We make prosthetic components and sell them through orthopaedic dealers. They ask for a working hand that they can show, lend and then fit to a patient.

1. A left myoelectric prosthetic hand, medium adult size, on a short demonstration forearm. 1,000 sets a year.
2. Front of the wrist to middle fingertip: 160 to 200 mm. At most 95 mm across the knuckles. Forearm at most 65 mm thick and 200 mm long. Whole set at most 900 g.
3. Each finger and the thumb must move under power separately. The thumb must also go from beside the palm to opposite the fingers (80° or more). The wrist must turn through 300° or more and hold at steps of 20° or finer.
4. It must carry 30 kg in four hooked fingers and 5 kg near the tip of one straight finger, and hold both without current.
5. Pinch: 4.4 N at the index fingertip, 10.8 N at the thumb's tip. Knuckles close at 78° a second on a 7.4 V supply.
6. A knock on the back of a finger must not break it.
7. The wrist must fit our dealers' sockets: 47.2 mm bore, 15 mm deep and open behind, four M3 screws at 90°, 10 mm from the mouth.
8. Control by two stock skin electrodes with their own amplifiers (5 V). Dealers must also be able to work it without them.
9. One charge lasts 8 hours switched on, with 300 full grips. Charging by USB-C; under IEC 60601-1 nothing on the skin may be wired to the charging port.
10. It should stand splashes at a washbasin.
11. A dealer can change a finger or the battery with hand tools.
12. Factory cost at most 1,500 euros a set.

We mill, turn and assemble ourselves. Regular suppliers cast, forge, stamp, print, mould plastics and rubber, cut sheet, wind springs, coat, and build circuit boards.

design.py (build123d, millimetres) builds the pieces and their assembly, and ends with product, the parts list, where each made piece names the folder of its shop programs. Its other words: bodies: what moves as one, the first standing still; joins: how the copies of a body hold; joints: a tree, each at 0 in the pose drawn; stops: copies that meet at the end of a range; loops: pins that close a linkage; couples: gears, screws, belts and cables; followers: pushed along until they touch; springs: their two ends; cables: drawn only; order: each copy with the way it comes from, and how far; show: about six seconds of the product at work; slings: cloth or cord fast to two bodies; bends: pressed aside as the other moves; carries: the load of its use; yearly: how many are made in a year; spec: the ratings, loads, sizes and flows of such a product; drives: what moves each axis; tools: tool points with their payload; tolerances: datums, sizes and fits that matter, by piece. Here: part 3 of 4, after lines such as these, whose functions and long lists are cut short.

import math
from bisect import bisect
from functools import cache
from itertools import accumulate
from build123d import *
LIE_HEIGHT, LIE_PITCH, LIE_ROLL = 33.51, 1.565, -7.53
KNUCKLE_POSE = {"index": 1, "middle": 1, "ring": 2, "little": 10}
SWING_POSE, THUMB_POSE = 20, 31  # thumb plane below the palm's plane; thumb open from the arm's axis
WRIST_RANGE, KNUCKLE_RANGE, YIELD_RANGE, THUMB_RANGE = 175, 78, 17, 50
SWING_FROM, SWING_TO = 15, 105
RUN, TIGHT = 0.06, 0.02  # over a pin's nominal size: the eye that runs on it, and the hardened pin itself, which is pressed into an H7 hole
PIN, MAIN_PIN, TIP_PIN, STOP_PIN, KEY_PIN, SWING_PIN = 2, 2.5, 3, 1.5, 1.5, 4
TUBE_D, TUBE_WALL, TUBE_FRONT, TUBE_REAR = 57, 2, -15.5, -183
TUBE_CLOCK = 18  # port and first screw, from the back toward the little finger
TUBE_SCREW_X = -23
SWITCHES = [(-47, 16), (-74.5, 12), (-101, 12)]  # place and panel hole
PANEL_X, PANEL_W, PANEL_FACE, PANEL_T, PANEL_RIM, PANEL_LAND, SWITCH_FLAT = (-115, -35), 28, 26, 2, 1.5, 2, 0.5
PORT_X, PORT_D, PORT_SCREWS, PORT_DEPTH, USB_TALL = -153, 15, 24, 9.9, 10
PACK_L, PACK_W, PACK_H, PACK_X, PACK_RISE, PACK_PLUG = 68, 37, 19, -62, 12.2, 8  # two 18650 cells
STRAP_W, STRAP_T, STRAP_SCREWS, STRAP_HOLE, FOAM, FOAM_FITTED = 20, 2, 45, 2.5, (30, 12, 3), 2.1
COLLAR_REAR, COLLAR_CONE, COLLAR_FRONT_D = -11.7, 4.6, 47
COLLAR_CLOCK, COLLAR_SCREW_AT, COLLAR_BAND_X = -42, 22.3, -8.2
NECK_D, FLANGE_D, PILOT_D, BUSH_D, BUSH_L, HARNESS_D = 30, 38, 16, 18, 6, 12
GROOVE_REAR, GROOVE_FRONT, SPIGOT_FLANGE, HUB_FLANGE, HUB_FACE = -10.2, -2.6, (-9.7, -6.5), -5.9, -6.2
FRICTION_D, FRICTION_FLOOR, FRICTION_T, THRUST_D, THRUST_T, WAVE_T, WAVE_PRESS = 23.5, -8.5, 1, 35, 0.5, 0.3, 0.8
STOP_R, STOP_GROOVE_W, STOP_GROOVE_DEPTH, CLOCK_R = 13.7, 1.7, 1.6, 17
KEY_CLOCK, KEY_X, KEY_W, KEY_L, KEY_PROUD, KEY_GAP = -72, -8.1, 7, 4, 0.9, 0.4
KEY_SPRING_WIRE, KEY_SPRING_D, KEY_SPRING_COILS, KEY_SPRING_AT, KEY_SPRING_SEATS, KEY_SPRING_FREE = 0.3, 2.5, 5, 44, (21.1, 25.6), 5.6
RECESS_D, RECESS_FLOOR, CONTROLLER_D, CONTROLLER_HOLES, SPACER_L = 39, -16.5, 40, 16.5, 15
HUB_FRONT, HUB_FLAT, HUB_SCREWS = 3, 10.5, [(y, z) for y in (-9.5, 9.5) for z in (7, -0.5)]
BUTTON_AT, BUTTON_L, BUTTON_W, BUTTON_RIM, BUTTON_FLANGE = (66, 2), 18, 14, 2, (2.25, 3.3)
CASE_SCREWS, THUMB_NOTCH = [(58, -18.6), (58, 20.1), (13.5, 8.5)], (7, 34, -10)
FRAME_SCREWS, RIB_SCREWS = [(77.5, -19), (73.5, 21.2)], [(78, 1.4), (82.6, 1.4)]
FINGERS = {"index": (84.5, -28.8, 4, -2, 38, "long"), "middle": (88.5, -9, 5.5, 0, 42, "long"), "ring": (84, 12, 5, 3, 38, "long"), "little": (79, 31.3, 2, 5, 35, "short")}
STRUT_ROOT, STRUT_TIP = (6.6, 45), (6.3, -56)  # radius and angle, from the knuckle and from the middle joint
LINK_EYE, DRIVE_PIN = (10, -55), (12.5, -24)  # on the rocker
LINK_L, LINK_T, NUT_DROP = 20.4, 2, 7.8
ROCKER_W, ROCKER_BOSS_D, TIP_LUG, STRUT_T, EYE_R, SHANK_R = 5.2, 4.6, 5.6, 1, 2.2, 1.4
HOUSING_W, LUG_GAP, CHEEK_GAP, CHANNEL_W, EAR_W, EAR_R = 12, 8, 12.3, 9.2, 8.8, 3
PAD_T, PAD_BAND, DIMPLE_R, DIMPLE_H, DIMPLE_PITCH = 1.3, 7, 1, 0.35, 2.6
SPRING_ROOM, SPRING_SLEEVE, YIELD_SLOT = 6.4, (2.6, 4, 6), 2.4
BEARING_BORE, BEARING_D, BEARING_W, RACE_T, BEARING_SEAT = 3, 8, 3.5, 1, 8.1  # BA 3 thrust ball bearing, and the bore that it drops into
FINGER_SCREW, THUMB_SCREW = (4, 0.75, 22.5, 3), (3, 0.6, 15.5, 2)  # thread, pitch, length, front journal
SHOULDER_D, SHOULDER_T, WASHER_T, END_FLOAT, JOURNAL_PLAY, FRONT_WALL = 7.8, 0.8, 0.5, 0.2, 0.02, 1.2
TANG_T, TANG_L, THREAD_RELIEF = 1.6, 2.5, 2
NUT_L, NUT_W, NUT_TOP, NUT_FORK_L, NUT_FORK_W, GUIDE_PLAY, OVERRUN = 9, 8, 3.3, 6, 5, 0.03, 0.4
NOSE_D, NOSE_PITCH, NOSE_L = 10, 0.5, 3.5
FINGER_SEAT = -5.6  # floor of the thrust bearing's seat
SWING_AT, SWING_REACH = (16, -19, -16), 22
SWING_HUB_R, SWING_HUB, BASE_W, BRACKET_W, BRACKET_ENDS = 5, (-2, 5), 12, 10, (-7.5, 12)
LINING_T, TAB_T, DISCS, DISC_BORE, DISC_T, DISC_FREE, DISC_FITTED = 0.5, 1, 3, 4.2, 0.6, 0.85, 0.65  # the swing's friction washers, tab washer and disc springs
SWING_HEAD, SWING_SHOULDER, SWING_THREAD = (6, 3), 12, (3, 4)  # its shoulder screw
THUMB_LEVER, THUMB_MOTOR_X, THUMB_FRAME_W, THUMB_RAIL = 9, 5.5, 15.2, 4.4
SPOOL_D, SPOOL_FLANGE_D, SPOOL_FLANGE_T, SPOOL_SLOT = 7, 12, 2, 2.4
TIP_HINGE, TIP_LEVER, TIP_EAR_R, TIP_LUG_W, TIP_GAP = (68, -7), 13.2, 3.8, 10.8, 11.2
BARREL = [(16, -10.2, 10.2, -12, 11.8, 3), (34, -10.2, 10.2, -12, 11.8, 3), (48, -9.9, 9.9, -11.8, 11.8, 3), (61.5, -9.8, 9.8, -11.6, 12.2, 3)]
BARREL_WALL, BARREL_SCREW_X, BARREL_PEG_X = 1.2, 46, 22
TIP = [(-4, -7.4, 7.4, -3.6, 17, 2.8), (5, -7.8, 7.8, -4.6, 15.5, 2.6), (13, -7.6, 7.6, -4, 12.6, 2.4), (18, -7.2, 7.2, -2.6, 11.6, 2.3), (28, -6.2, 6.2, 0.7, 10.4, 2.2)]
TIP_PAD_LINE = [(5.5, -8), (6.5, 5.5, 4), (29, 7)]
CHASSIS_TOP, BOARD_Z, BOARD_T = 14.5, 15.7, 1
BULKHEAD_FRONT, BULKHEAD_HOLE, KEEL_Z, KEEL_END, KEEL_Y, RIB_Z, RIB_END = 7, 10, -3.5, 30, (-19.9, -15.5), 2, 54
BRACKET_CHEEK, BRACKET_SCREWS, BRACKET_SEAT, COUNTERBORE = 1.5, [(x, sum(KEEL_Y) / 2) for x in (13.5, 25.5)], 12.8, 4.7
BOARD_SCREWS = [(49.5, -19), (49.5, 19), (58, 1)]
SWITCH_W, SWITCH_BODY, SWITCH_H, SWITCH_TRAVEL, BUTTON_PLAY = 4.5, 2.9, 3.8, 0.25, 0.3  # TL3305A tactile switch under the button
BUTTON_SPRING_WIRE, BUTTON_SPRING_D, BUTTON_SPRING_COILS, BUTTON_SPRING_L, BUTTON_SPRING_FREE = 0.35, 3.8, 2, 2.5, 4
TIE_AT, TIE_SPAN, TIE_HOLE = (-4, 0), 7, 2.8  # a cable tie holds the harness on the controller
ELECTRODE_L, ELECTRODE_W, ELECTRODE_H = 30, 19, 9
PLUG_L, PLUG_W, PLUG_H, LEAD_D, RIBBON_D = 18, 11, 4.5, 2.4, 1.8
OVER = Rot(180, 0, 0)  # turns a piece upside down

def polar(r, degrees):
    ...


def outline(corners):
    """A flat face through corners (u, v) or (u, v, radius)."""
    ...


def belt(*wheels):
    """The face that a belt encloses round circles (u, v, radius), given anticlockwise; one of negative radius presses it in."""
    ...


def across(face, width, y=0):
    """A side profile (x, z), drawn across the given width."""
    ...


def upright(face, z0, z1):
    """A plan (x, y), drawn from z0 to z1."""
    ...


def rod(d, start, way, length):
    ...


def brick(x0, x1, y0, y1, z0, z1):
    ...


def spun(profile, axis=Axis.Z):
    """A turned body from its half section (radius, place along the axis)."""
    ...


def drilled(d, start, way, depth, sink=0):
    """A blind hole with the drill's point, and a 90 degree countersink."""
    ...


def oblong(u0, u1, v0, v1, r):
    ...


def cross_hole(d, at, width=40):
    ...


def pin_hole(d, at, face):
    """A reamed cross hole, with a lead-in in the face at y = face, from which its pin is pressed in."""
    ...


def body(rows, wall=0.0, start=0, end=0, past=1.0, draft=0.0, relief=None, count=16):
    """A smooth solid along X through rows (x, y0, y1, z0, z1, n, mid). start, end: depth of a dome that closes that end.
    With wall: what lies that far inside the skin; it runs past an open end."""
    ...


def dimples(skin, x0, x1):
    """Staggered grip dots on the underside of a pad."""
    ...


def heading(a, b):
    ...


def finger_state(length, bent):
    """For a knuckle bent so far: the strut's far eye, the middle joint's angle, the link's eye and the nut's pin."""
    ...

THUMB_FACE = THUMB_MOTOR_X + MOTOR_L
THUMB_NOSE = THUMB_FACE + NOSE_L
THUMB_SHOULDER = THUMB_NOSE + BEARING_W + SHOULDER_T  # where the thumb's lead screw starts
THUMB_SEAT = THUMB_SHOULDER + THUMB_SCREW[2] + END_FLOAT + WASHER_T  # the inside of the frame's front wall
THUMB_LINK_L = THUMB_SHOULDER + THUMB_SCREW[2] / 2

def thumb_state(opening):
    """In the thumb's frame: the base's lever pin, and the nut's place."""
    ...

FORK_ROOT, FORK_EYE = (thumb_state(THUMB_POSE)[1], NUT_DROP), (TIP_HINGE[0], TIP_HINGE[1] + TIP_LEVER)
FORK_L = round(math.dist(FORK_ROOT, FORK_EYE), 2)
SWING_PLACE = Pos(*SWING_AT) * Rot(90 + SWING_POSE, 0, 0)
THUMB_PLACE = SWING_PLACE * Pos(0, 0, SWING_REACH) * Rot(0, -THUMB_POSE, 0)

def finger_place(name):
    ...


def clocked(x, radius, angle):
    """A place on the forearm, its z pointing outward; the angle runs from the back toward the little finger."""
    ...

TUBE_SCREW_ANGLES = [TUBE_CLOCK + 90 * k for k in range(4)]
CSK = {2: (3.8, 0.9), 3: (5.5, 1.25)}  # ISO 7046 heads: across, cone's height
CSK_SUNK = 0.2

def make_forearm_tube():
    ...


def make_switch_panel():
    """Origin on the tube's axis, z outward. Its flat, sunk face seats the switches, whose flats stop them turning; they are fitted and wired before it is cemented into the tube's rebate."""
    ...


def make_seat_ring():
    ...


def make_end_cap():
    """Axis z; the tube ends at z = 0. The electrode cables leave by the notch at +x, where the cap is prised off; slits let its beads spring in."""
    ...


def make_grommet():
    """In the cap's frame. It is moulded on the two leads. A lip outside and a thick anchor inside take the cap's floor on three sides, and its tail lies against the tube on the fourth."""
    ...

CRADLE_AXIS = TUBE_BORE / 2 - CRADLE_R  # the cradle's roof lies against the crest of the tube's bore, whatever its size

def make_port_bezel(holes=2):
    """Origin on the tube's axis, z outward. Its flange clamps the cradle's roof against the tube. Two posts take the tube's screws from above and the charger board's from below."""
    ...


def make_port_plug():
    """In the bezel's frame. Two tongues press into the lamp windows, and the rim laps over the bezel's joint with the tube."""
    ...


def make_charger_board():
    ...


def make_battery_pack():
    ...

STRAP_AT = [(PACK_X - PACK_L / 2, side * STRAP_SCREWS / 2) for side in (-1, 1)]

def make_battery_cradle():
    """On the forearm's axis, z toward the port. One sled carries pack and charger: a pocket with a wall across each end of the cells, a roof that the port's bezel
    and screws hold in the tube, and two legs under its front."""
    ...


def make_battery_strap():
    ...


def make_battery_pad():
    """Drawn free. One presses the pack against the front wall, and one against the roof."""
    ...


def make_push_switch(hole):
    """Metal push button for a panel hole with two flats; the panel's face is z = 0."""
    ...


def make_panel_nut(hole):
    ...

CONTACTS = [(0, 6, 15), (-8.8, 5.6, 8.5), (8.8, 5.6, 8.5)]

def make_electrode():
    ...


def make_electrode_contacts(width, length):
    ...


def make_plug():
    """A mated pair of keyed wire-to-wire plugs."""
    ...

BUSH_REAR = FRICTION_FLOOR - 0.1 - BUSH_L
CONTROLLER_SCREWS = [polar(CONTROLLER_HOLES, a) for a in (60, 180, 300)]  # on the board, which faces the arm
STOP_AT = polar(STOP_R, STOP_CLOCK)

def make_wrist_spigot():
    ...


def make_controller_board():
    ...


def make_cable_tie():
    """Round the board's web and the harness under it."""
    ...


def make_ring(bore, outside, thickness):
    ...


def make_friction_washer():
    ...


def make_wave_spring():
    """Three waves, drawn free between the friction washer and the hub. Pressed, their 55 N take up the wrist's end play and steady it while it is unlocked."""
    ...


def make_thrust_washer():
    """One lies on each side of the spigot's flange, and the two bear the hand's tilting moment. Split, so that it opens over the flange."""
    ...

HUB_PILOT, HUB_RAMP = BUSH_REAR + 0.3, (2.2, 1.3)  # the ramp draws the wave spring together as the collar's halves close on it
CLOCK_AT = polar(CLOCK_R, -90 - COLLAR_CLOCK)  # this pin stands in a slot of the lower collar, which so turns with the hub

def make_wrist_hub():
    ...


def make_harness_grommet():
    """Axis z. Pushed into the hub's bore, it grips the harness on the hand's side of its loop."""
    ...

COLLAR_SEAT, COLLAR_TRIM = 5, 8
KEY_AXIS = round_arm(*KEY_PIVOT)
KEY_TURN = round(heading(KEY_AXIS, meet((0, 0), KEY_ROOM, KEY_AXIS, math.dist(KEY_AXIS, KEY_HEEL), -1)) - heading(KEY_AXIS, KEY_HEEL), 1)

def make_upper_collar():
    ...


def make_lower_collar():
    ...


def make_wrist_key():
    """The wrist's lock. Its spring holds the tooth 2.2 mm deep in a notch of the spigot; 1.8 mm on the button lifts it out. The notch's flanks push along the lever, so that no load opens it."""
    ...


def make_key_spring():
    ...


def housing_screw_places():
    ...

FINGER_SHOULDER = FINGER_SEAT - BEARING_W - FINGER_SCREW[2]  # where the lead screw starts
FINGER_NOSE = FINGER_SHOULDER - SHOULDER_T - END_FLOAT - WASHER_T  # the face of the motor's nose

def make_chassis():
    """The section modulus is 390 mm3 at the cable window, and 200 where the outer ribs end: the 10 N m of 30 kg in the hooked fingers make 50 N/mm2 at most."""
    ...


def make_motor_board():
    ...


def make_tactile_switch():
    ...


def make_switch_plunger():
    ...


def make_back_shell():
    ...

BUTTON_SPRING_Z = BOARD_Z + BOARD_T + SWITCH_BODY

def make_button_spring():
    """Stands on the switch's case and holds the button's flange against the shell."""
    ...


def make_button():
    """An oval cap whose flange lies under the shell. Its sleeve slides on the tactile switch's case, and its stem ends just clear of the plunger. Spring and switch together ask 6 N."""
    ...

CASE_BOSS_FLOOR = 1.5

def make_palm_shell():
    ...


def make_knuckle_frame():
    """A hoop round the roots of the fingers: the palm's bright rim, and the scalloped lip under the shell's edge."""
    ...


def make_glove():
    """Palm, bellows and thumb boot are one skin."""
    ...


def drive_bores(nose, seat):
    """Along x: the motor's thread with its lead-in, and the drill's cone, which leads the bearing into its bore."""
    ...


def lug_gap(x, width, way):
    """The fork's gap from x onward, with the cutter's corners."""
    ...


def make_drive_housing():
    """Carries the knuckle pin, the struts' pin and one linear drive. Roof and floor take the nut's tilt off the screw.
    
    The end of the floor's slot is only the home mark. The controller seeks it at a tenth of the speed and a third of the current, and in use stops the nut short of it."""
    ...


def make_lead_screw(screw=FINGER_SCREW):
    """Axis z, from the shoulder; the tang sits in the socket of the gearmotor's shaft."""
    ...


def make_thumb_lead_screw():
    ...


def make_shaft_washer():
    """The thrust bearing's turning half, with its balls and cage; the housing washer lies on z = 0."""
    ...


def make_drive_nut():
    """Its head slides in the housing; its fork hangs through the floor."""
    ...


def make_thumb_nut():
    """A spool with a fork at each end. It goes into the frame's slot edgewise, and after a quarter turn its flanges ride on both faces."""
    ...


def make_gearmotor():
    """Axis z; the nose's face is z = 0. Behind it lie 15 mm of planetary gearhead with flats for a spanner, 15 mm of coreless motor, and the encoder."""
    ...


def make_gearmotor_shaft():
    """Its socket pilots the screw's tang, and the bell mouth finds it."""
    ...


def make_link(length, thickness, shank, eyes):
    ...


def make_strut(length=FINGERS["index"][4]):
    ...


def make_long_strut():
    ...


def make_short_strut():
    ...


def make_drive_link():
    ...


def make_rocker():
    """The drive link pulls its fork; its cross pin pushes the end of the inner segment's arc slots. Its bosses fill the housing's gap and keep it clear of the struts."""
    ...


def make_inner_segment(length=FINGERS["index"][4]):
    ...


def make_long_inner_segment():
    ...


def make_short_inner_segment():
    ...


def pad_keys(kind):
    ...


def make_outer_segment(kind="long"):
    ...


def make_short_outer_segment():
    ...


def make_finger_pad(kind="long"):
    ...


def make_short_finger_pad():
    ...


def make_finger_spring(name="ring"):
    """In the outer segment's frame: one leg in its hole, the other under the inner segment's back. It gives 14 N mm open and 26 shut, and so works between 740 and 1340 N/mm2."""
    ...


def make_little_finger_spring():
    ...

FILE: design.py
# ---------------------------------------------------------------- thumb
SWING_TAB = SWING_HUB[1] + LINING_T  # along the swing axis lie an ear, a friction washer, the hub, another, the tab washer, the disc springs, and the screw's head in the other ear
SWING_SEAT = SWING_TAB + TAB_T + DISCS * DISC_FITTED
SWING_FLOOR = SWING_SEAT - SWING_SHOULDER
BRACKET_GAP = SWING_HUB[0] - LINING_T, SWING_TAB + TAB_T + DISCS * DISC_FREE + 0.3  # the disc springs slide in free, and the screw's head then presses them
BRACKET_SPINE, BRACKET_FLOOR, BRACKET_SCREW_DEPTH = SWING_HUB_R + GUIDE_PLAY, KEEL_Z - SWING_AT[2], 6.1
BRACKET_GROOVE = KEEL_Y[0] - SWING_AT[1] - GUIDE_PLAY, KEEL_Y[1] - SWING_AT[1] + GUIDE_PLAY


def make_thumb_bracket():
    """Origin on the swing axis, in the hand's directions. Its groove straddles the chassis's deep rib, and the flats of the base's hub stop against its spine."""
    (rear, front), (a, b), top = BRACKET_ENDS, BRACKET_GAP, BRACKET_FLOOR + BRACKET_CHEEK
    spine, r, relief = BRACKET_SPINE, BRACKET_W / 2, polar(1.6, 45)[0]
    with BuildPart() as bracket:
        with BuildSketch(Plane.XZ):
            add(outline([(rear, -r), (a, -r), (a, spine), (b, spine), (b, -r), (front, -r), (front, top), (rear + 2.5, top), (rear + 2.5, BRACKET_FLOOR - 1, 1.6), (rear, spine + 3, 3)]))
            with Locations((a + relief - 0.05, spine - relief + 0.05), (b - relief + 0.05, spine - relief + 0.05)):
                Circle(1.6, mode=Mode.SUBTRACT)  # frees the corners for the washers
        extrude(amount=r, both=True)
        add([brick(-20, 20, -10, 10, -10, 0) - rod(BRACKET_W, (-30, 0, 0), (1, 0, 0), 60), brick(-20, 20, *BRACKET_GROOVE, BRACKET_FLOOR, top)], mode=Mode.SUBTRACT)
        add([rod(d, (x, 0, 0), (1, 0, 0), 30) for d, x in ((SWING_THREAD[0], rear), (SWING_PIN, SWING_FLOOR), (SWING_HEAD[0] + RUN, 0))], mode=Mode.SUBTRACT)
        add([drilled(2.5, (x - SWING_AT[0], y - SWING_AT[1], BRACKET_FLOOR), (0, 0, -1), BRACKET_SCREW_DEPTH) for x, y in BRACKET_SCREWS], mode=Mode.SUBTRACT)
    return bracket.part


def make_tab_washer():
    """Its square end lies against the bracket's spine, so that the swing doesn't turn the springs or the screw."""
    r = SWING_HUB_R
    with BuildPart() as washer:
        with BuildSketch():
            add(outline([(-r, -r, 0.5), (r, -r, r - 0.01), (r, r, r - 0.01), (-r, r, 0.5)]))
            Circle(DISC_BORE / 2, mode=Mode.SUBTRACT)
        extrude(amount=TAB_T)
    return washer.part


def make_disc_spring():
    """Drawn free, about its middle plane; the bore's edge is uppermost."""
    rise = DISC_FREE / 2
    with BuildPart() as disc:
        add(spun([(DISC_BORE / 2, rise - DISC_T), (SWING_HUB_R, -rise), (SWING_HUB_R, DISC_T - rise), (DISC_BORE / 2, rise)]))
    return disc.part


def make_shoulder_screw():
    """The head bears on z = 0."""
    (head, height), (d, length), r = SWING_HEAD, SWING_THREAD, (SWING_PIN - JOURNAL_PLAY) / 2
    with BuildPart() as screw:
        add(spun([(0, height), (head / 2 - 0.3, height), (head / 2, height - 0.3), (head / 2, 0), (r, 0), (r, -SWING_SHOULDER), (d / 2, -SWING_SHOULDER), (d / 2, 0.3 - SWING_SHOULDER - length),
                  (d / 2 - 0.3, -SWING_SHOULDER - length), (0, -SWING_SHOULDER - length)]))
        with BuildSketch(Plane.XY.offset(height)):
            RegularPolygon(1, 6, major_radius=False)
        extrude(amount=-2, mode=Mode.SUBTRACT)
    return screw.part


LEVER_PIN = (polar(THUMB_LEVER, -90 + THUMB_RANGE / 2)[0], SWING_REACH + polar(THUMB_LEVER, -90 + THUMB_RANGE / 2)[1])
BASE_SLOT = LEVER_PIN[0] - EYE_R - 0.4, LEVER_PIN[1] - 3.2, LEVER_PIN[1] + 5.4


def base_section():
    """Seen along the swing axis: round through the swing, with a flat for each end of it."""
    half = BASE_W / 2
    flat_end = lambda y, swing: (y, (SWING_HUB_R - y * polar(1, -swing)[0]) / polar(1, -swing)[1])
    corner = polar(SWING_HUB_R / math.cos(math.radians(SWING_TO - SWING_FROM) / 2), -(SWING_FROM + SWING_TO) / 2)
    return outline([(half, 2 * SWING_REACH), (-half, 2 * SWING_REACH), flat_end(-half, SWING_TO), (*corner, SWING_HUB_R), flat_end(half, SWING_FROM)])


BASE_FRONT = LEVER_PIN[0] + 2.4


def make_thumb_base():
    """Origin on the swing axis, z toward the thumb's pivot. The disc springs press a dry friction washer on each face of its hub with 530 N, which holds 1.2 N m; 0.1 mm of wear takes a sixth of it."""
    r = THUMB_RAIL
    with BuildPart() as base:
        with BuildSketch(Plane.XZ):
            add(outline([(SWING_HUB[0], -SWING_HUB_R), (SWING_HUB[1], -SWING_HUB_R), (SWING_HUB[1], SWING_HUB_R + 2.5, 3), (BASE_FRONT, LEVER_PIN[1] - 2.5, 3), (BASE_FRONT, LEVER_PIN[1] + 1.2, 2), (r, SWING_REACH - 4, 3),
                         (r, SWING_REACH + r, 4.3), (-r, SWING_REACH + r, 4.3), (-r, SWING_REACH - 4, 3), (SWING_HUB[0], SWING_REACH - 10, 3)]))
        extrude(amount=BASE_W / 2, both=True)
        with BuildSketch(Plane.YZ):
            add(base_section())
        extrude(amount=SWING_REACH, both=True, mode=Mode.INTERSECT)
        with BuildSketch(Plane.YZ.offset(BASE_SLOT[0])):
            with Locations((0, (BASE_SLOT[1] + BASE_SLOT[2]) / 2)):
                SlotOverall(BASE_SLOT[2] - BASE_SLOT[1], LINK_T + 0.2, rotation=90)
        extrude(amount=10, mode=Mode.SUBTRACT)
        add([drilled(SWING_PIN + RUN, (SWING_HUB[1], 0, 0), (-1, 0, 0), 10, SWING_PIN + 0.6), cross_hole(MAIN_PIN + RUN, (0, SWING_REACH)), pin_hole(PIN, LEVER_PIN, BASE_W / 2)], mode=Mode.SUBTRACT)
    return base.part


SPOOL_WAY = THUMB_NOSE + 2.3, THUMB_SEAT, -SPOOL_D / 2 - 0.1, SPOOL_D / 2 + 0.1
THUMB_BORE_END = THUMB_SHOULDER + 0.5


def make_thumb_frame():
    """Two arms to the root pivot, the drive's bores, and the fork of the tip's hinge."""
    r, (hx, hz), front = THUMB_RAIL, TIP_HINGE, THUMB_SEAT + FRONT_WALL
    with BuildPart() as frame:
        with BuildSketch(Plane.XZ):
            add(outline([(-r, -r, r - 0.01), (THUMB_FACE - 4, -r, 3), (THUMB_FACE - 1, -6, 2), (THUMB_NOSE + 1.7, -6, 2), (THUMB_NOSE + 3.5, -r, 2.1), (front - 1.4, -r, 2.1), (front + 1.8, -7, 2.1), (hx - 2.5, hz - TIP_EAR_R, 3),
                         (hx + TIP_EAR_R, hz - TIP_EAR_R, TIP_EAR_R - 0.1), (hx + TIP_EAR_R, hz + TIP_EAR_R, TIP_EAR_R - 0.1),
                         (front + 2, hz + TIP_EAR_R + 1, 2.1), (front, -1, 2.1), (front, r), (THUMB_NOSE + 3.5, r, 2.1), (THUMB_NOSE + 1.7, 6, 2), (THUMB_FACE - 1, 6, 2), (THUMB_FACE - 4, r, 3), (-r, r, r - 0.01)]))
        extrude(amount=THUMB_FRAME_W / 2, both=True)
        add([lug_gap(THUMB_FACE, CHEEK_GAP, -1), lug_gap(front, TIP_GAP, 1), rod(CHEEK_GAP, (0, 0, 0), (1, 0, 0), THUMB_FACE)], mode=Mode.SUBTRACT)
        add(upright(oblong(*SPOOL_WAY, 1.6), -10, 10), mode=Mode.SUBTRACT)
        add([*drive_bores(THUMB_NOSE, THUMB_BORE_END), rod(THUMB_SCREW[3], (THUMB_SEAT, 0, 0), (1, 0, 0), FRONT_WALL)], mode=Mode.SUBTRACT)
        add([pin_hole(MAIN_PIN, (0, 0), THUMB_FRAME_W / 2), pin_hole(TIP_PIN, TIP_HINGE, THUMB_FRAME_W / 2), cross_hole(2, (BARREL_SCREW_X, 0)), cross_hole(2.2, (BARREL_PEG_X, 0))], mode=Mode.SUBTRACT)
    return frame.part


def make_thumb_link():
    return make_link(THUMB_LINK_L, LINK_T, SHANK_R, (PIN + RUN, PIN + RUN))


FORK_W = 14

def fork_blank():
    bridge, gap = FORK_L - 5.2, TIP_GAP / 2
    half = [(-5, LINK_T / 2), (bridge - 6.5, LINK_T / 2, 3), (bridge - 1.5, FORK_W / 2, 2), (FORK_L + 5, FORK_W / 2), (FORK_L + 5, gap), (bridge, gap, 1.6)]
    with BuildPart() as fork:
        with BuildSketch(Plane.XZ):
            with Locations((FORK_L / 2, 0)):
                Rectangle(FORK_L, 2 * SHANK_R)
            Circle(EYE_R)
            with Locations((FORK_L, 0)):
                Circle(TIP_EAR_R - 0.4)
            fillet(vertices().filter_by(lambda v: abs(abs(v.Y) - SHANK_R) < 1e-6), 1.6)
        extrude(amount=FORK_W / 2, both=True)
        add(upright(outline(half + [(x, -y, *r) for x, y, *r in reversed(half)]), -5, 5), mode=Mode.INTERSECT)
    return fork.part


def make_tip_fork():
    """From the nut to the outer pin of the thumb's tip."""
    with BuildPart() as fork:
        add(fork_blank())
        add([cross_hole(PIN + RUN, (0, 0)), pin_hole(TIP_PIN, (FORK_L, 0), FORK_W / 2)], mode=Mode.SUBTRACT)
    return fork.part


BARREL_SEAT, BARREL_SEAM = 8.7, 0.1  # under the screw's head; the joint face


def make_thumb_cover():
    """The half on the back's side, +y."""
    with BuildPart() as room:
        add(body(BARREL, BARREL_WALL))
        add([rod(d, (x, THUMB_FRAME_W / 2, 0), (0, 1, 0), 5) for x, d in ((BARREL_SCREW_X, 7.4), (BARREL_PEG_X, 4))], mode=Mode.SUBTRACT)
        add(rod(2, (BARREL_PEG_X, CHEEK_GAP / 2 + 0.2, 0), (0, 1, 0), 3), mode=Mode.SUBTRACT)
    with BuildPart() as cover:
        add(body(BARREL))
        add([room.part, brick(0, 80, -20, BARREL_SEAM, -20, 20), cross_hole(2.2, (BARREL_SCREW_X, 0)), rod(5.2, (BARREL_SCREW_X, BARREL_SEAT, 0), (0, 1, 0), 5)], mode=Mode.SUBTRACT)
    return cover.part


def make_palm_side_thumb_cover():
    with BuildPart() as cover:
        add(make_thumb_cover().mirror(Plane.XZ))
    return cover.part


@cache
def tip_skin(depth=0.0):
    return body(TIP, depth, end=8, past=0, count=22)


def tip_pad_zone():
    return across(outline([*TIP_PAD_LINE, (TIP_PAD_LINE[-1][0], TIP_PAD_LINE[0][1])]), 30)


def tip_cuts():
    """Rounds the two lugs, and sinks the sides for the frame's and the fork's ears."""
    r = TIP_EAR_R + 0.5
    heel = brick(-10, 0, -15, 15, -10, 25).cut(across(belt((0, 0, 3.4), (0, TIP_LEVER, 3.4)), 40))
    sunk = outline([(-10, -10), (r, -10), (r, r, r - 0.1), (-1, r + 0.6), (-1, TIP_LEVER - r), (r - 0.3, TIP_LEVER - r, r - 0.4), (r - 0.3, 25), (-10, 25)])
    return [heel, *(across(sunk, 10, side * (TIP_LUG_W / 2 + 5)) for side in (-1, 1))]


def tip_core():
    """The pad's seat is bare and primed, and keyed like a finger's."""
    return tip_skin(PAD_T + 0.4) - pad_keys("thumb")


@cache
def tip_blank():
    with BuildPart() as tip:
        add(tip_skin())
        add(tip_pad_zone() - tip_core(), mode=Mode.SUBTRACT)
        add(tip_cuts(), mode=Mode.SUBTRACT)
    return tip.part


def make_thumb_tip():
    with BuildPart() as tip:
        add(tip_blank())
        add([cross_hole(TIP_PIN + RUN, (0, z)) for z in (0, TIP_LEVER)], mode=Mode.SUBTRACT)
    return tip.part


@cache
def thumb_pad_skin():
    with BuildPart() as skin:
        add(tip_skin())
        add(dimples(tip_skin(), 11, 24))
    return skin.part


def make_thumb_pad():
    with BuildPart() as pad:
        add(thumb_pad_skin() & tip_pad_zone())
        add(tip_core(), mode=Mode.SUBTRACT)
    return pad.part


# ---------------------------------------------------------------- standard parts
def cross_recess(top, d):
    with BuildPart() as recess:
        for angle in (0, 90):
            add(across(outline([(-0.6 * d, top + 0.1), (-0.15 * d, top - 0.5 * d), (0.15 * d, top - 0.5 * d), (0.6 * d, top + 0.1)]), 0.24 * d).rotate(Axis.Z, angle))
    return recess.part


def make_countersunk_screw(d, length):
    with BuildPart() as screw:
        add(spun([(0, 0), (CSK[d][0] / 2, 0), (d / 2, -CSK[d][1]), (d / 2, 0.3 - length), (d / 2 - 0.3, -length), (0, -length)]))
        add(cross_recess(0, d), mode=Mode.SUBTRACT)
    return screw.part


def make_pan_screw(d, length, head, height, point=0.24):
    with BuildPart() as screw:
        add(spun([(0, height), (0.3 * head, height), (head / 2, 0.45 * height), (head / 2, 0), (d / 2, 0), (d / 2, point - length), (max(d / 2 - point, 0.2), -length), (0, -length)]))
        add(cross_recess(height, 0.85 * d), mode=Mode.SUBTRACT)
    return screw.part


def make_cap_screw(d, length):
    r, head, key = d / 2, {2.5: 2.25, 3: 2.75}[d], {2.5: 2, 3: 2.5}[d]
    with BuildPart() as screw:
        add(spun([(0, d), (0.9 * head, d), (head, 0.9 * d), (head, 0), (r, 0), (r, 0.3 - length), (r - 0.3, -length), (0, -length)]))
        with BuildSketch(Plane.XY.offset(d)):
            RegularPolygon(key / 2, 6, major_radius=False)
        extrude(amount=-0.55 * d, mode=Mode.SUBTRACT)
    return screw.part


def make_dowel(d, length, over=TIGHT):
    with BuildPart() as dowel:
        Cylinder((d + over) / 2, length, align=(Align.CENTER, Align.CENTER, Align.MIN))
        chamfer(dowel.edges().filter_by(GeomType.CIRCLE), d / 10)
    return dowel.part


# ---------------------------------------------------------------- places
HAND = Pos(0, 0, LIE_HEIGHT) * Rot(0, -LIE_PITCH, 0) * Rot(LIE_ROLL, 0, 0)
ALONG = Rot(0, 90, 0)  # lays a piece's z along x
SIDEWAYS = Rot(90, 0, 0)  # lays a flat piece's plan in the side view, its thickness toward -y


def side_place(frame, at, angle=0):
    return frame * Pos(at[0], 0, at[1]) * Rot(0, -angle, 0)


def pin_place(frame, length):
    return frame * Pos(0, length / 2, 0) * SIDEWAYS


def finger_frames(name):
    root, length, bent = HAND * finger_place(name), FINGERS[name][4], KNUCKLE_POSE[name]
    eye, curl, link, nut = finger_state(length, bent)
    inner, anchor = root * Rot(0, bent, 0), polar(*STRUT_ROOT)
    return {"root": root, "inner": inner, "outer": inner * Pos(length, 0, 0) * Rot(0, curl, 0), "rocker": inner * Rot(0, -90 - LINK_EYE[1], 0), "strut": side_place(root, anchor, heading(anchor, eye)), "eye": side_place(root, eye),
            "link": side_place(root, nut, heading(nut, link)), "link eye": side_place(root, link), "nut": root * Pos(nut[0], 0, 0), "drive pin": side_place(inner, polar(*DRIVE_PIN)), "drive": root * Pos(FINGER_NOSE, 0, 0) * ALONG}


AT = {name: finger_frames(name) for name in FINGERS}
SWING, THUMB = HAND * SWING_PLACE, HAND * THUMB_PLACE
LEVER, THUMB_NUT_X = thumb_state(THUMB_POSE)
THUMB_TIP = side_place(THUMB, TIP_HINGE)
THUMB_LINK = side_place(THUMB, (THUMB_NUT_X, -NUT_DROP), heading((THUMB_NUT_X, -NUT_DROP), LEVER))
TIP_FORK = side_place(THUMB, FORK_ROOT, heading(FORK_ROOT, FORK_EYE))
THUMB_DRIVE = THUMB * Pos(THUMB_NOSE, 0, 0) * ALONG
BEARINGS = [at["root"] * Pos(FINGER_SEAT, 0, 0) * ALONG * OVER for at in AT.values()] + [THUMB_DRIVE]
BRACKET = HAND * Pos(*SWING_AT)
UPPER, LOWER = HAND * Rot(-COLLAR_CLOCK, 0, 0), HAND * Rot(180 - COLLAR_CLOCK, 0, 0)
PORT = HAND * clocked(PORT_X, 0, TUBE_CLOCK)
CHARGER = PORT * Pos(0, 0, TUBE_D / 2 - PORT_DEPTH - BOARD_T)
TUBE, PANEL = (HAND * clocked(0, 0, TUBE_CLOCK + turn) for turn in (0, 180))  # z toward the port; z toward the switches
PACK = HAND * Rot(90 - TUBE_CLOCK, 0, 0) * ALONG
STRAP = TUBE * Pos(PACK_X - PACK_L / 2, 0, CRADLE_AXIS)
PADS = [TUBE * Pos(PACK_X - PACK_L - FOAM_FITTED, 0, PACK_RISE) * ALONG, STRAP]
KEY = HAND * clocked(0, 0, KEY_CLOCK)
KEY_SPRING = KEY * clocked(KEY_X, KEY_SPRING_SEATS[0], KEY_SPRING_AT)
CAP = PACK * Pos(0, 0, TUBE_REAR) * Rot(0, 0, -90)
CONTROLLER = HAND * Plane(origin=(RECESS_FLOOR - SPACER_L, 0, 0), x_dir=(0, -1, 0), z_dir=(-1, 0, 0)).location
SWITCH_PLACES = [PANEL * Pos(x, 0, PANEL_FACE) for x, hole in SWITCHES]
NUT_PLACES = [place * Pos(0, 0, -PANEL_T) for place in SWITCH_PLACES]
ELECTRODE_PLACES = [Pos(23.5, -136, ELECTRODE_W / 2) * Rot(0, 0, -103) * Rot(-90, 0, 0), Pos(1, -107.5, 0) * Rot(0, 0, -90)]
PLUG_PLACES = [Pos(-180, -63, PLUG_W / 2) * Rot(0, 0, 50) * Rot(90, 0, 0), Pos(-144.5, -141, 0) * Rot(0, 0, 73)]


def point(place, *local):
    return list((place * Pos(*local or (0, 0, 0))).position)


def way(place, *local):
    return list((place * Pos(*local)).position - place.position)


if __name__ == "__main__":
    housing, lead_screw, drive_nut, drive_link, rocker = make_drive_housing(), make_lead_screw(), make_drive_nut(), make_drive_link(), make_rocker()
    inner, outer, pad, strut, spring = make_inner_segment(), make_outer_segment(), make_finger_pad(), make_strut(), make_finger_spring()
    long_strut, short_strut, foam, thrust_washer = make_long_strut(), make_short_strut(), make_battery_pad(), make_thrust_washer()
    gearmotor, shaft = make_gearmotor(), make_gearmotor_shaft()
    housing_washer, shaft_washer, screw_washer = make_ring(BEARING_BORE + 0.2, BEARING_D, RACE_T), make_shaft_washer(), make_ring(BEARING_BORE + 0.1, SHOULDER_D, WASHER_T)
    spring_sleeve, lining, disc = make_ring(*SPRING_SLEEVE), make_ring(DISC_BORE, 2 * SWING_HUB_R, LINING_T), make_disc_spring()
    dowel = cache(make_dowel)
    sunk = cache(make_countersunk_screw)
    pan = cache(lambda length: make_pan_screw(2, length, 4, 1.6))
    case_screw, spacer, capped = make_pan_screw(2.2, 10, 4, 1.6), make_ring(2.2, 4, SPACER_L), cache(make_cap_screw)
    small_switch, small_nut, electrode, plug = make_push_switch(12), make_panel_nut(12), make_electrode(), make_plug()
    middle_contact, side_contact = make_electrode_contacts(*CONTACTS[0][1:]), make_electrode_contacts(*CONTACTS[1][1:])
    strut_sides = [Pos(0, y, 0) * SIDEWAYS for y in (TIP_LUG / 2 + 0.1 + STRUT_T, -TIP_LUG / 2 - 0.1)]
    centred = Pos(0, LINK_T / 2, 0) * SIDEWAYS
    assembly = Compound(children=[
        HAND * make_forearm_tube(),  # Forearm tube-1
        HAND * make_seat_ring(),  # Seat ring-1
        CAP * make_end_cap(),  # End cap-1
        CAP * make_grommet(),  # Grommet-1
        PORT * make_port_bezel(),  # Port bezel-1
        PORT * make_port_plug(),  # Port plug-1
        CHARGER * make_charger_board(),  # Charger board-1
        *[PORT * Pos(side * PORT_SCREWS / 2, 0, TUBE_D / 2 - CSK_SUNK) * sunk(2, 6) for side in (-1, 1)],  # Port screw
        *[CHARGER * Pos(side * PORT_SCREWS / 2, 0, 0) * OVER * pan(4) for side in (-1, 1)],  # Charger screw
        PACK * Pos(0, PACK_RISE, PACK_X - PACK_L) * make_battery_pack(),  # Battery pack-1
        TUBE * make_battery_cradle(),  # Battery cradle-1
        *[place * foam for place in PADS],  # Battery pad
        STRAP * OVER * make_battery_strap(),  # Battery strap-1
        *[TUBE * Pos(*at, CRADLE_AXIS - STRAP_T) * OVER * case_screw for at in STRAP_AT],  # Battery screw
        PANEL * make_switch_panel(),  # Switch panel-1
        SWITCH_PLACES[0] * make_push_switch(16),  # Power switch-1
        NUT_PLACES[0] * make_panel_nut(16),  # Power switch nut-1
        *[place * small_switch for place in SWITCH_PLACES[1:]],  # Grip switch
        *[place * small_nut for place in NUT_PLACES[1:]],  # Grip switch nut
        *[HAND * clocked(TUBE_SCREW_X, TUBE_D / 2 - CSK_SUNK, a) * sunk(3, 8) for a in TUBE_SCREW_ANGLES],  # Tube screw
        *[place * electrode for place in ELECTRODE_PLACES],  # Electrode
        *[place * Pos(0, 0, ELECTRODE_H) * middle_contact for place in ELECTRODE_PLACES],  # Reference contact
        *[place * Pos(x, 0, ELECTRODE_H) * side_contact for place in ELECTRODE_PLACES for x, *size in CONTACTS[1:]],  # Signal contact
        *[place * plug for place in PLUG_PLACES],  # Electrode plug
        HAND * make_wrist_spigot(),  # Wrist spigot-1
        CONTROLLER * make_controller_board(),  # Controller board-1
        *[CONTROLLER * Pos(*at, -SPACER_L) * spacer for at in CONTROLLER_SCREWS],  # Spacer
        *[CONTROLLER * Pos(*at, BOARD_T) * pan(20) for at in CONTROLLER_SCREWS],  # Controller screw
        CONTROLLER * Pos(*TIE_AT) * make_cable_tie(),  # Cable tie-1
        HAND * Pos(HUB_FACE - STOP_GROOVE_DEPTH, *STOP_AT) * ALONG * dowel(STOP_PIN, 5),  # Stop pin-1
        *[HAND * Pos(x, 0, 0) * ALONG * thrust_washer for x in (GROOVE_REAR, SPIGOT_FLANGE[1])],  # Thrust washer
        HAND * Pos(BUSH_REAR, 0, 0) * ALONG * make_ring(PILOT_D, BUSH_D + 0.04, BUSH_L),  # Wrist bush-1
        HAND * Pos(FRICTION_FLOOR, 0, 0) * ALONG * make_friction_washer(),  # Friction washer-1
        HAND * Pos(FRICTION_FLOOR + FRICTION_T, 0, 0) * ALONG * make_wave_spring(),  # Wrist wave spring-1
        HAND * make_wrist_hub(),  # Wrist hub-1
        HAND * Pos(HUB_PILOT, 0, 0) * ALONG * make_harness_grommet(),  # Harness grommet-1
        HAND * Pos(HUB_FLANGE + 0.4, *CLOCK_AT) * ALONG * dowel(PIN, 5),  # Clock pin-1
        UPPER * make_upper_collar(),  # Upper collar-1
        LOWER * make_lower_collar(),  # Lower collar-1
        KEY * make_wrist_key(),  # Wrist key-1
        KEY_SPRING * make_key_spring(),  # Key spring-1
        KEY * Pos(COLLAR_REAR + 0.1, *KEY_AXIS) * ALONG * dowel(KEY_PIN, 8),  # Key pin-1
        *[UPPER * Pos(COLLAR_BAND_X, side * COLLAR_SCREW_AT, COLLAR_SEAT) * capped(2.5, 10) for side in (-1, 1)],  # Collar screw
        HAND * make_chassis(),  # Chassis-1
        *[HAND * Pos(BULKHEAD_FRONT, *at) * ALONG * capped(3, 10) for at in HUB_SCREWS],  # Hub screw
        HAND * make_knuckle_frame(),  # Knuckle frame-1
        *[HAND * Pos(*at, HUB_FLAT) * OVER * pan(8) for at in FRAME_SCREWS],  # Frame screw
        *[HAND * Pos(*at, RIB_Z) * OVER * pan(16) for at in RIB_SCREWS],  # Rib screw
        HAND * Pos(0, 0, BOARD_Z) * make_motor_board(),  # Motor board-1
        *[HAND * Pos(*at, BOARD_Z + BOARD_T) * pan(5) for at in BOARD_SCREWS],  # Board screw
        HAND * Pos(*BUTTON_AT, BOARD_Z + BOARD_T) * make_tactile_switch(),  # Button switch-1
        HAND * Pos(*BUTTON_AT, BOARD_Z + BOARD_T) * make_switch_plunger(),  # Button switch plunger-1
        HAND * Pos(*BUTTON_AT, BUTTON_SPRING_Z) * make_button_spring(),  # Button spring-1
        HAND * make_button(),  # Button-1
        HAND * make_back_shell(),  # Back shell-1
        HAND * make_palm_shell(),  # Palm shell-1
        *[HAND * Pos(*at, HUB_FLAT - CASE_BOSS_FLOOR) * OVER * case_screw for at in CASE_SCREWS],  # Case screw
        HAND * make_glove(),  # Glove-1
        *[at["root"] * housing for at in AT.values()],  # Drive housing
        *[HAND * place * Pos(0, 0, -CSK_SUNK) * sunk(2, 5) for place in housing_screw_places()],  # Housing screw
        *[at["drive"] * gearmotor for at in AT.values()],  # Finger gearmotor
        *[at["drive"] * shaft for at in AT.values()],  # Finger gearmotor shaft
        *[at["root"] * Pos(FINGER_SHOULDER, 0, 0) * ALONG * lead_screw for at in AT.values()],  # Lead screw
        *[at["drive"] * screw_washer for at in AT.values()],  # Screw washer
        *[place * housing_washer for place in BEARINGS],  # Bearing housing washer
        *[place * shaft_washer for place in BEARINGS],  # Bearing shaft washer
        *[at["nut"] * drive_nut for at in AT.values()],  # Drive nut
        *[at["link"] * centred * drive_link for at in AT.values()],  # Drive link
        *[at["rocker"] * rocker for at in AT.values()],  # Rocker
        *[pin_place(at["link"], 5) * dowel(PIN, 5) for at in AT.values()],  # Nut pin
        *[pin_place(at["link eye"], 5) * dowel(PIN, 5) for at in AT.values()],  # Link pin
        *[pin_place(at["drive pin"], 14) * dowel(PIN, 14) for at in AT.values()],  # Drive pin
        *[pin_place(at["strut"], 12) * dowel(PIN, 12) for at in AT.values()],  # Anchor pin
        *[pin_place(at["eye"], 8) * dowel(PIN, 8) for at in AT.values()],  # Strut pin
        *[pin_place(at["root"], 15) * dowel(MAIN_PIN, 15) for at in AT.values()],  # Knuckle pin
        *[pin_place(at["outer"], 14) * dowel(MAIN_PIN, 14) for at in AT.values()],  # Middle pin
        *[pin_place(at["outer"], SPRING_SLEEVE[2]) * spring_sleeve for at in AT.values()],  # Spring sleeve
        *[AT[name]["inner"] * inner for name in ("index", "ring")],  # Inner segment
        AT["middle"]["inner"] * make_long_inner_segment(),  # Long inner segment-1
        AT["little"]["inner"] * make_short_inner_segment(),  # Short inner segment-1
        *[AT[name]["strut"] * side * strut for name in ("index", "ring") for side in strut_sides],  # Strut
        *[AT["middle"]["strut"] * side * long_strut for side in strut_sides],  # Long strut
        *[AT["little"]["strut"] * side * short_strut for side in strut_sides],  # Short strut
        *[AT[name]["outer"] * outer for name in ("index", "middle", "ring")],  # Outer segment
        *[AT[name]["outer"] * pad for name in ("index", "middle", "ring")],  # Finger pad
        *[AT[name]["outer"] * spring for name in ("index", "middle", "ring")],  # Finger spring
        AT["little"]["outer"] * make_short_outer_segment(),  # Short outer segment-1
        AT["little"]["outer"] * make_short_finger_pad(),  # Short finger pad-1
        AT["little"]["outer"] * make_little_finger_spring(),  # Little finger spring-1
        BRACKET * make_thumb_bracket(),  # Thumb bracket-1
        *[HAND * Pos(*at, BRACKET_SEAT) * capped(2.5, 20) for at in BRACKET_SCREWS],  # Bracket screw
        BRACKET * Pos(SWING_SEAT, 0, 0) * ALONG * make_shoulder_screw(),  # Swing pin-1
        *[BRACKET * Pos(x, 0, 0) * ALONG * lining for x in (BRACKET_GAP[0], SWING_HUB[1])],  # Swing washer
        BRACKET * Pos(SWING_TAB, 0, 0) * ALONG * make_tab_washer(),  # Tab washer-1
        *[BRACKET * Pos(SWING_TAB + TAB_T + (k + 0.5) * DISC_FITTED, 0, 0) * ALONG * Rot(180 * k, 0, 0) * disc for k in range(DISCS)],  # Disc spring
        SWING * make_thumb_base(),  # Thumb base-1
        THUMB * make_thumb_frame(),  # Thumb frame-1
        pin_place(THUMB, 15) * dowel(MAIN_PIN, 15),  # Knuckle pin-5
        pin_place(side_place(THUMB, LEVER), 12) * dowel(PIN, 12),  # Anchor pin-5
        THUMB_DRIVE * gearmotor,  # Thumb gearmotor-1
        THUMB_DRIVE * shaft,  # Thumb gearmotor shaft-1
        THUMB * Pos(THUMB_SHOULDER, 0, 0) * ALONG * make_thumb_lead_screw(),  # Thumb lead screw-1
        THUMB * Pos(THUMB_SEAT - WASHER_T, 0, 0) * ALONG * make_ring(THUMB_SCREW[3] + 0.1, 4, WASHER_T),  # Thumb screw washer-1
        THUMB * Pos(THUMB_NUT_X, 0, 0) * make_thumb_nut(),  # Thumb nut-1
        *[pin_place(place, 6) * dowel(PIN, 6) for place in (THUMB_LINK, TIP_FORK)],  # Thumb nut pin
        THUMB_LINK * centred * make_thumb_link(),  # Thumb link-1
        TIP_FORK * make_tip_fork(),  # Tip fork-1
        THUMB_TIP * make_thumb_tip(),  # Thumb tip-1
        THUMB_TIP * make_thumb_pad(),  # Thumb pad-1
        *[pin_place(side_place(THUMB, at), 14) * dowel(TIP_PIN, 14) for at in (TIP_HINGE, FORK_EYE)],  # Tip pin
        THUMB * make_thumb_cover(),  # Thumb cover-1
        THUMB * make_palm_side_thumb_cover(),  # Palm side thumb cover-1
        *[THUMB * Rot(-90 * side, 0, 0) * Pos(BARREL_SCREW_X, 0, BARREL_SEAT) * pan(4) for side in (1, -1)],  # Cover screw
    ])


# ---------------------------------------------------------------- product
SATIN, OLIVE, WHITE, STEEL = "#9a9d99 metallic paint", "#566049 rubber", "#eceeee plastic", "stainless steel"
BAR, STRONG = "aluminium 6061-T6", "aluminium 7075-T6"
CAST = "aluminium A356"


def made(name, material, finish, **more):
    return {name: {"folder": name.lower().replace(" ", "_"), "material": material, "finish": finish, **more}}


def thread(male, d, pitch, start, end):
    return {"male": male, "d": d, "pitch": pitch, "from": list(start), "to": list(end)}


def countersunk(d, length):
    return {"bought": f"ISO 7046 countersunk screw M{d}x{length}", "material": "stainless steel 304", "finish": STEEL, "threads": [thread(True, d, {2: 0.4, 3: 0.5}[d], (0, 0, -CSK[d][1]), (0, 0, -length))]}


def dowel_pin(d, length):
    return {"bought": f"hardened and ground oversize dowel pin {d + TIGHT:g} x {length}", "material": "stainless steel 420", "finish": STEEL}


def push_button(hole, name, grams):
    return {"bought": name, "material": "stainless steel 304", "finish": STEEL, "grams": grams, "threads": [thread(True, hole, 1 if hole > 12 else 0.75, (0, 0, 0), (0, 0, -11))]}


def panel_nut(hole):
    return {"bought": f"panel nut M{hole}", "material": "brass C360", "finish": "nickel", "threads": [thread(False, hole, 1 if hole > 12 else 0.75, (0, 0, 0), (0, 0, -2.5))]}


def gearmotor_unit(name, ratio):
    unit = f"coreless DC motor 12 x 15 mm, 7.4 V 2.5 W 31000 rpm 5.3 ohm, with {ratio}:1 planetary gearhead and 8 mm magnetic encoder"
    return {name: {"bought": unit, "finish": STEEL, "grams": 16, "threads": [thread(True, NOSE_D, NOSE_PITCH, (0, 0, 0), (0, 0, -NOSE_L))]}, name + " shaft": {"bought": unit, "finish": STEEL, "grams": 1}}


def copies(name, *numbers):
    return [f"{name}-{n}" for n in numbers]


def put(names, place=None, local=(0, 0, 1), travel=20):
    step = {"put": names if isinstance(names, list) else [names]}
    return step if place is None else {**step, "from": way(place, *local), "travel": travel}


def hinge(name, on, moves, place, local=(0, 1, 0), **more):
    return {"name": name, "type": "hinge", "on": on, "moves": moves, "at": point(place), "axis": way(place, *local), **more}


def loop(a, b, place):
    return {"between": [a, b], "at": point(place), "axis": way(place, 0, 1, 0)}


def bearing(n):
    return [f"Bearing housing washer-{n}", f"Bearing shaft washer-{n}"]


ELECTRODE = "EMG skin electrode with amplifier, 5 V 5 mA"
SCREW_THREAD = lambda screw: [thread(True, *screw[:2], (0, 0, THREAD_RELIEF), (0, 0, screw[2]))]
NUT_THREAD = lambda screw, length: [thread(False, *screw[:2], (-length / 2, 0, 0), (length / 2, 0, 0))]
PLASTICS_SCREW = {"bought": "thread-forming pan head screw for plastics 2.2 x 10", "material": "stainless steel 304", "finish": STEEL, "threads": [thread(True, 2.2, -1, (0, 0, 0), (0, 0, -10))]}
pieces = {
    **made("Forearm tube", "PVC", WHITE), **made("Seat ring", "PVC", WHITE), **made("End cap", "ABS", WHITE), **made("Port bezel", "ABS", "#b06a3c plastic"), **made("Port plug", "silicone", "black rubber"), **made("Battery cradle", "ABS", "black plastic"),
    **made("Switch panel", "PVC", WHITE), **made("Battery strap", "aluminium 5052-H32", "aluminium"), **made("Tab washer", "stainless steel 304", STEEL), **made("Key spring", "stainless steel 304", STEEL),
    **made("Charger board", "FR4", "green"), **made("Controller board", "FR4", "green"), **made("Motor board", "FR4", "green"),
    **made("Wrist spigot", BAR, "aluminium"), **made("Wrist hub", BAR, "aluminium"), **made("Upper collar", BAR, SATIN), **made("Lower collar", BAR, SATIN), **made("Wrist key", "stainless steel 303", STEEL),
    **made("Friction washer", "phosphor bronze", "bronze"), **made("Thrust washer", "acetal (POM)", "black plastic", flexible=True),
    **made("Chassis", STRONG, "aluminium"), **made("Knuckle frame", CAST, SATIN), **made("Back shell", "PC-ABS", "#f1f0f2 plastic"), **made("Button", "PC-ABS", "#3b4236 plastic"), **made("Palm shell", "PA6-GF30", "black plastic"),
    **made("Glove", "silicone", OLIVE), **made("Finger pad", "silicone", OLIVE), **made("Short finger pad", "silicone", OLIVE), **made("Thumb pad", "silicone", OLIVE),
    **made("Drive housing", STRONG, "aluminium"), **made("Rocker", STRONG, "aluminium"),
    **made("Lead screw", "stainless steel 420", STEEL, threads=SCREW_THREAD(FINGER_SCREW)), **made("Thumb lead screw", "stainless steel 420", STEEL, threads=SCREW_THREAD(THUMB_SCREW)),

    **made("Drive nut", "brass C360", "brass", threads=NUT_THREAD(FINGER_SCREW, NUT_L)), **made("Thumb nut", "brass C360", "brass", threads=NUT_THREAD(THUMB_SCREW, SPOOL_D)),
    **{k: v for name in ("Strut", "Long strut", "Short strut", "Thumb link") for k, v in made(name, "stainless steel 304", STEEL).items()}, **made("Drive link", "stainless steel 420", STEEL),
    **{k: v for name in ("Inner segment", "Long inner segment", "Short inner segment", "Outer segment", "Short outer segment", "Thumb tip", "Tip fork", "Thumb cover", "Palm side thumb cover") for k, v in made(name, CAST, SATIN).items()},
    **made("Finger spring", "spring steel", "blackened steel", flexible=True), **made("Little finger spring", "spring steel", "blackened steel", flexible=True), **made("Button spring", "stainless steel 304", STEEL),
    **made("Thumb bracket", STRONG, "aluminium"), **made("Thumb base", "brass C360", "brass"), **made("Thumb frame", STRONG, "aluminium"),
    **gearmotor_unit("Finger gearmotor", 28), **gearmotor_unit("Thumb gearmotor", 37),
    **{f"Bearing {half} washer": {"bought": "thrust ball bearing BA 3, 3 x 8 x 3.5, with hardened grooved washers, 720 N static", "material": "bearing steel 100Cr6", "finish": "steel", "grams": grams} for half, grams in (("housing", 0.3), ("shaft", 0.6))},
    **{name: {"bought": f"bronze shim washer {size} x 0.5", "material": "phosphor bronze", "finish": "bronze"} for name, size in (("Screw washer", "3.1 x 7.8"), ("Thumb screw washer", "2.1 x 4"))},
    "Nut pin": dowel_pin(PIN, 5), "Link pin": dowel_pin(PIN, 5), "Clock pin": dowel_pin(PIN, 5), "Thumb nut pin": dowel_pin(PIN, 6), "Strut pin": dowel_pin(PIN, 8), "Key pin": dowel_pin(KEY_PIN, 8), "Anchor pin": dowel_pin(PIN, 12),
    "Drive pin": dowel_pin(PIN, 14), "Knuckle pin": dowel_pin(MAIN_PIN, 15), "Middle pin": dowel_pin(MAIN_PIN, 14), "Tip pin": dowel_pin(TIP_PIN, 14), "Stop pin": dowel_pin(STOP_PIN, 5),
    "Swing pin": {"bought": "hardened precision shoulder screw 4 x 12, M3 x 4", "material": "stainless steel 420", "finish": STEEL,
                  "threads": [thread(True, SWING_THREAD[0], 0.5, (0, 0, -SWING_SHOULDER), (0, 0, -SWING_SHOULDER - SWING_THREAD[1]))]},
    "Swing washer": {"bought": "fibre friction washer 4.2 x 10 x 0.5", "material": "phenolic laminate", "finish": "#6b4a2e plastic"},
    "Disc spring": {"bought": "DIN 2093 disc spring 10 x 4.2 x 0.6, 530 N at 0.65 mm", "material": "spring steel", "finish": "blackened steel", "flexible": True},
    "Wrist wave spring": {"bought": "wave spring washer 16.6 x 23.5 x 0.3, 55 N at 1.3 mm", "material": "spring steel", "finish": "blackened steel", "flexible": True},
    "Wrist bush": {"bought": "plain polymer bush 16 x 18 x 6", "material": "acetal (POM)", "finish": "black plastic"},
    # Screws in metal, and the motors' noses, go in with medium thread-locker. Pivots, nuts, lead screws and the wrist's washers get PTFE grease; the swing's friction washers stay dry.
    "Port screw": countersunk(2, 6), "Tube screw": countersunk(3, 8), "Housing screw": countersunk(2, 5), "Hub screw": {"bought": "ISO4762 M3x10"}, "Bracket screw": {"bought": "ISO4762 M2.5x20"},
    "Charger screw": {"bought": "ISO7045 M2x4"}, "Board screw": {"bought": "ISO7045 M2x5"}, "Controller screw": {"bought": "ISO7045 M2x20"}, "Frame screw": {"bought": "ISO7045 M2x8"}, "Rib screw": {"bought": "ISO7045 M2x16"},
    "Cover screw": {"bought": "ISO7045 M2x4"}, "Case screw": PLASTICS_SCREW, "Battery screw": PLASTICS_SCREW, "Collar screw": {"bought": "ISO4762 M2.5x10", "finish": "blackened steel"},
    "Battery pad": {"bought": "self-adhesive foam pad 30 x 12 x 3", "material": "foam", "finish": "black rubber"}, "Grommet": {"bought": "strain-relief grommet for two leads of 2.4 mm", "material": "TPE", "finish": "black rubber"},
    "Harness grommet": {"bought": "split grommet for a 12 mm bore and a 3.5 mm bundle", "material": "TPE", "finish": "black rubber"}, "Cable tie": {"bought": "cable tie 1.8 mm", "material": "PA6", "finish": "white plastic", "flexible": True},
    "Spacer": {"bought": "nylon spacer 2.2 x 4 x 15", "material": "PA6", "finish": "white plastic"}, "Spring sleeve": {"bought": "nylon spacer 2.6 x 4 x 6", "material": "PA6", "finish": "black plastic"},
    "Battery pack": {"bought": "lithium-ion battery pack 2S 18650, 7.4 V 2600 mAh 8 A, with protection, balancer, two-wire thermistor (100 kohm, B 4100) and plug", "finish": "blue plastic", "grams": 98},
    "Power switch": push_button(16, "latching push button switch 16 mm, two changeover poles, 12 V 8 A", 13), "Grip switch": push_button(12, "momentary push button switch 12 mm, 24 V 2 A", 6), "Power switch nut": panel_nut(16), "Grip switch nut": panel_nut(12),
    **{name: {"bought": "tactile switch 4.5 x 4.5 x 3.8 with return spring, 2.5 N, 12 V 50 mA", "finish": "black plastic", "grams": 0.05} for name in ("Button switch", "Button switch plunger")},
    "Electrode": {"bought": ELECTRODE, "material": "ABS", "finish": WHITE, "grams": 4}, "Reference contact": {"bought": ELECTRODE, "finish": STEEL, "grams": 0.2}, "Signal contact": {"bought": ELECTRODE, "finish": STEEL, "grams": 0.1},
    "Electrode plug": {"bought": "wire-to-wire plug and socket, 4 ways, 2 mm pitch", "material": "PA6", "finish": WHITE, "grams": 0.7},
}

# Each finger's inner segment, struts, outer segment, pad and spring.
OWN = {"index": ("Inner segment-1", copies("Strut", 1, 2), "Outer segment-1", "Finger pad-1", "Finger spring-1"), "middle": ("Long inner segment-1", copies("Long strut", 1, 2), "Outer segment-2", "Finger pad-2", "Finger spring-2"),
       "ring": ("Inner segment-2", copies("Strut", 3, 4), "Outer segment-3", "Finger pad-3", "Finger spring-3"), "little": ("Short inner segment-1", copies("Short strut", 1, 2), "Short outer segment-1", "Short finger pad-1", "Little finger spring-1")}
bodies = {"forearm": ["Forearm tube-1"],
          "hand": ["Wrist hub-1", "Wrist wave spring-1", "Stop pin-1", "Clock pin-1", "Harness grommet-1", "Upper collar-1", "Lower collar-1", "Key pin-1", "Key spring-1", *copies("Collar screw", 1, 2), "Chassis-1",
                   *copies("Hub screw", 1, 2, 3, 4), "Knuckle frame-1", *copies("Frame screw", 1, 2), *copies("Rib screw", 1, 2), "Motor board-1", *copies("Board screw", 1, 2, 3), "Button switch-1", "Button spring-1",
                   "Back shell-1", "Palm shell-1", *copies("Case screw", 1, 2, 3), "Glove-1", *copies("Housing screw", *range(1, 9)),
                   "Thumb bracket-1", *copies("Bracket screw", 1, 2), "Swing pin-1", *copies("Swing washer", 1, 2), "Tab washer-1", *copies("Disc spring", 1, 2, 3)],
          "key": ["Wrist key-1"], "button": ["Button-1"], "plunger": ["Button switch plunger-1"]}
joints = [hinge("wrist", "forearm", "hand", HAND, (1, 0, 0), range=[-WRIST_RANGE, WRIST_RANGE], holds_by=["Wrist key-1", "Wrist spigot-1"], after={"wrist key": KEY_TURN}, lifted=True),
          hinge("wrist key", "hand", "key", KEY * Pos(KEY_X, *KEY_AXIS), (1, 0, 0), range=[0, KEY_TURN]),
          *({**hinge(name, "hand", name, HAND * Pos(*BUTTON_AT, BOARD_Z + SWITCH_H), (0, 0, -1), range=[0, travel]), "type": "slide"} for name, travel in (("button", BUTTON_PLAY + SWITCH_TRAVEL), ("plunger", SWITCH_TRAVEL)))]
joins = [["Seat ring-1", "Forearm tube-1", "glue"], ["Switch panel-1", "Forearm tube-1", "glue"], ["Port plug-1", "Port bezel-1", "press"], ["End cap-1", "Forearm tube-1", "snap"], ["Battery pad-1", "Battery cradle-1", "glue"], ["Battery pad-2", "Battery strap-1", "glue"],
         ["Wrist bush-1", "Wrist spigot-1", "press"], ["Cable tie-1", "Controller board-1", "tie"], ["Stop pin-1", "Wrist hub-1", "press"], ["Clock pin-1", "Wrist hub-1", "press"], ["Harness grommet-1", "Wrist hub-1", "press"],
         ["Key pin-1", "Upper collar-1", "press"], ["Button switch-1", "Motor board-1", "solder"], ["Glove-1", "Back shell-1", "snap"], ["Glove-1", "Palm shell-1", "snap"]]
stops = [{"joint": "wrist", "at": end, "between": ["Stop pin-1", "Wrist spigot-1"]} for end in (-WRIST_RANGE, WRIST_RANGE)]
stops += [{"joint": "wrist key", "at": end, "between": ["Wrist key-1", "Upper collar-1"]} for end in (0, KEY_TURN)]
stops += [{"joint": "button", "at": 0, "between": ["Button-1", "Back shell-1"]}, {"joint": "plunger", "at": SWITCH_TRAVEL, "between": ["Button switch plunger-1", "Button switch-1"]}]
followers = [{"joint": "plunger", "between": ["Button switch plunger-1", "Button-1"], "toward": -1}]
springs = [{"copy": "Button spring-1", "from": ["hand", point(HAND, *BUTTON_AT, BUTTON_SPRING_Z)], "to": ["button", point(HAND, *BUTTON_AT, BUTTON_SPRING_Z + BUTTON_SPRING_L)]},
           {"copy": "Key spring-1", "from": ["key", point(KEY_SPRING)], "to": ["hand", point(KEY_SPRING, 0, 0, KEY_SPRING_SEATS[1] - KEY_SPRING_SEATS[0])]}]
loops, couples, drives, tools, finger_groups = [], [], [], [], []
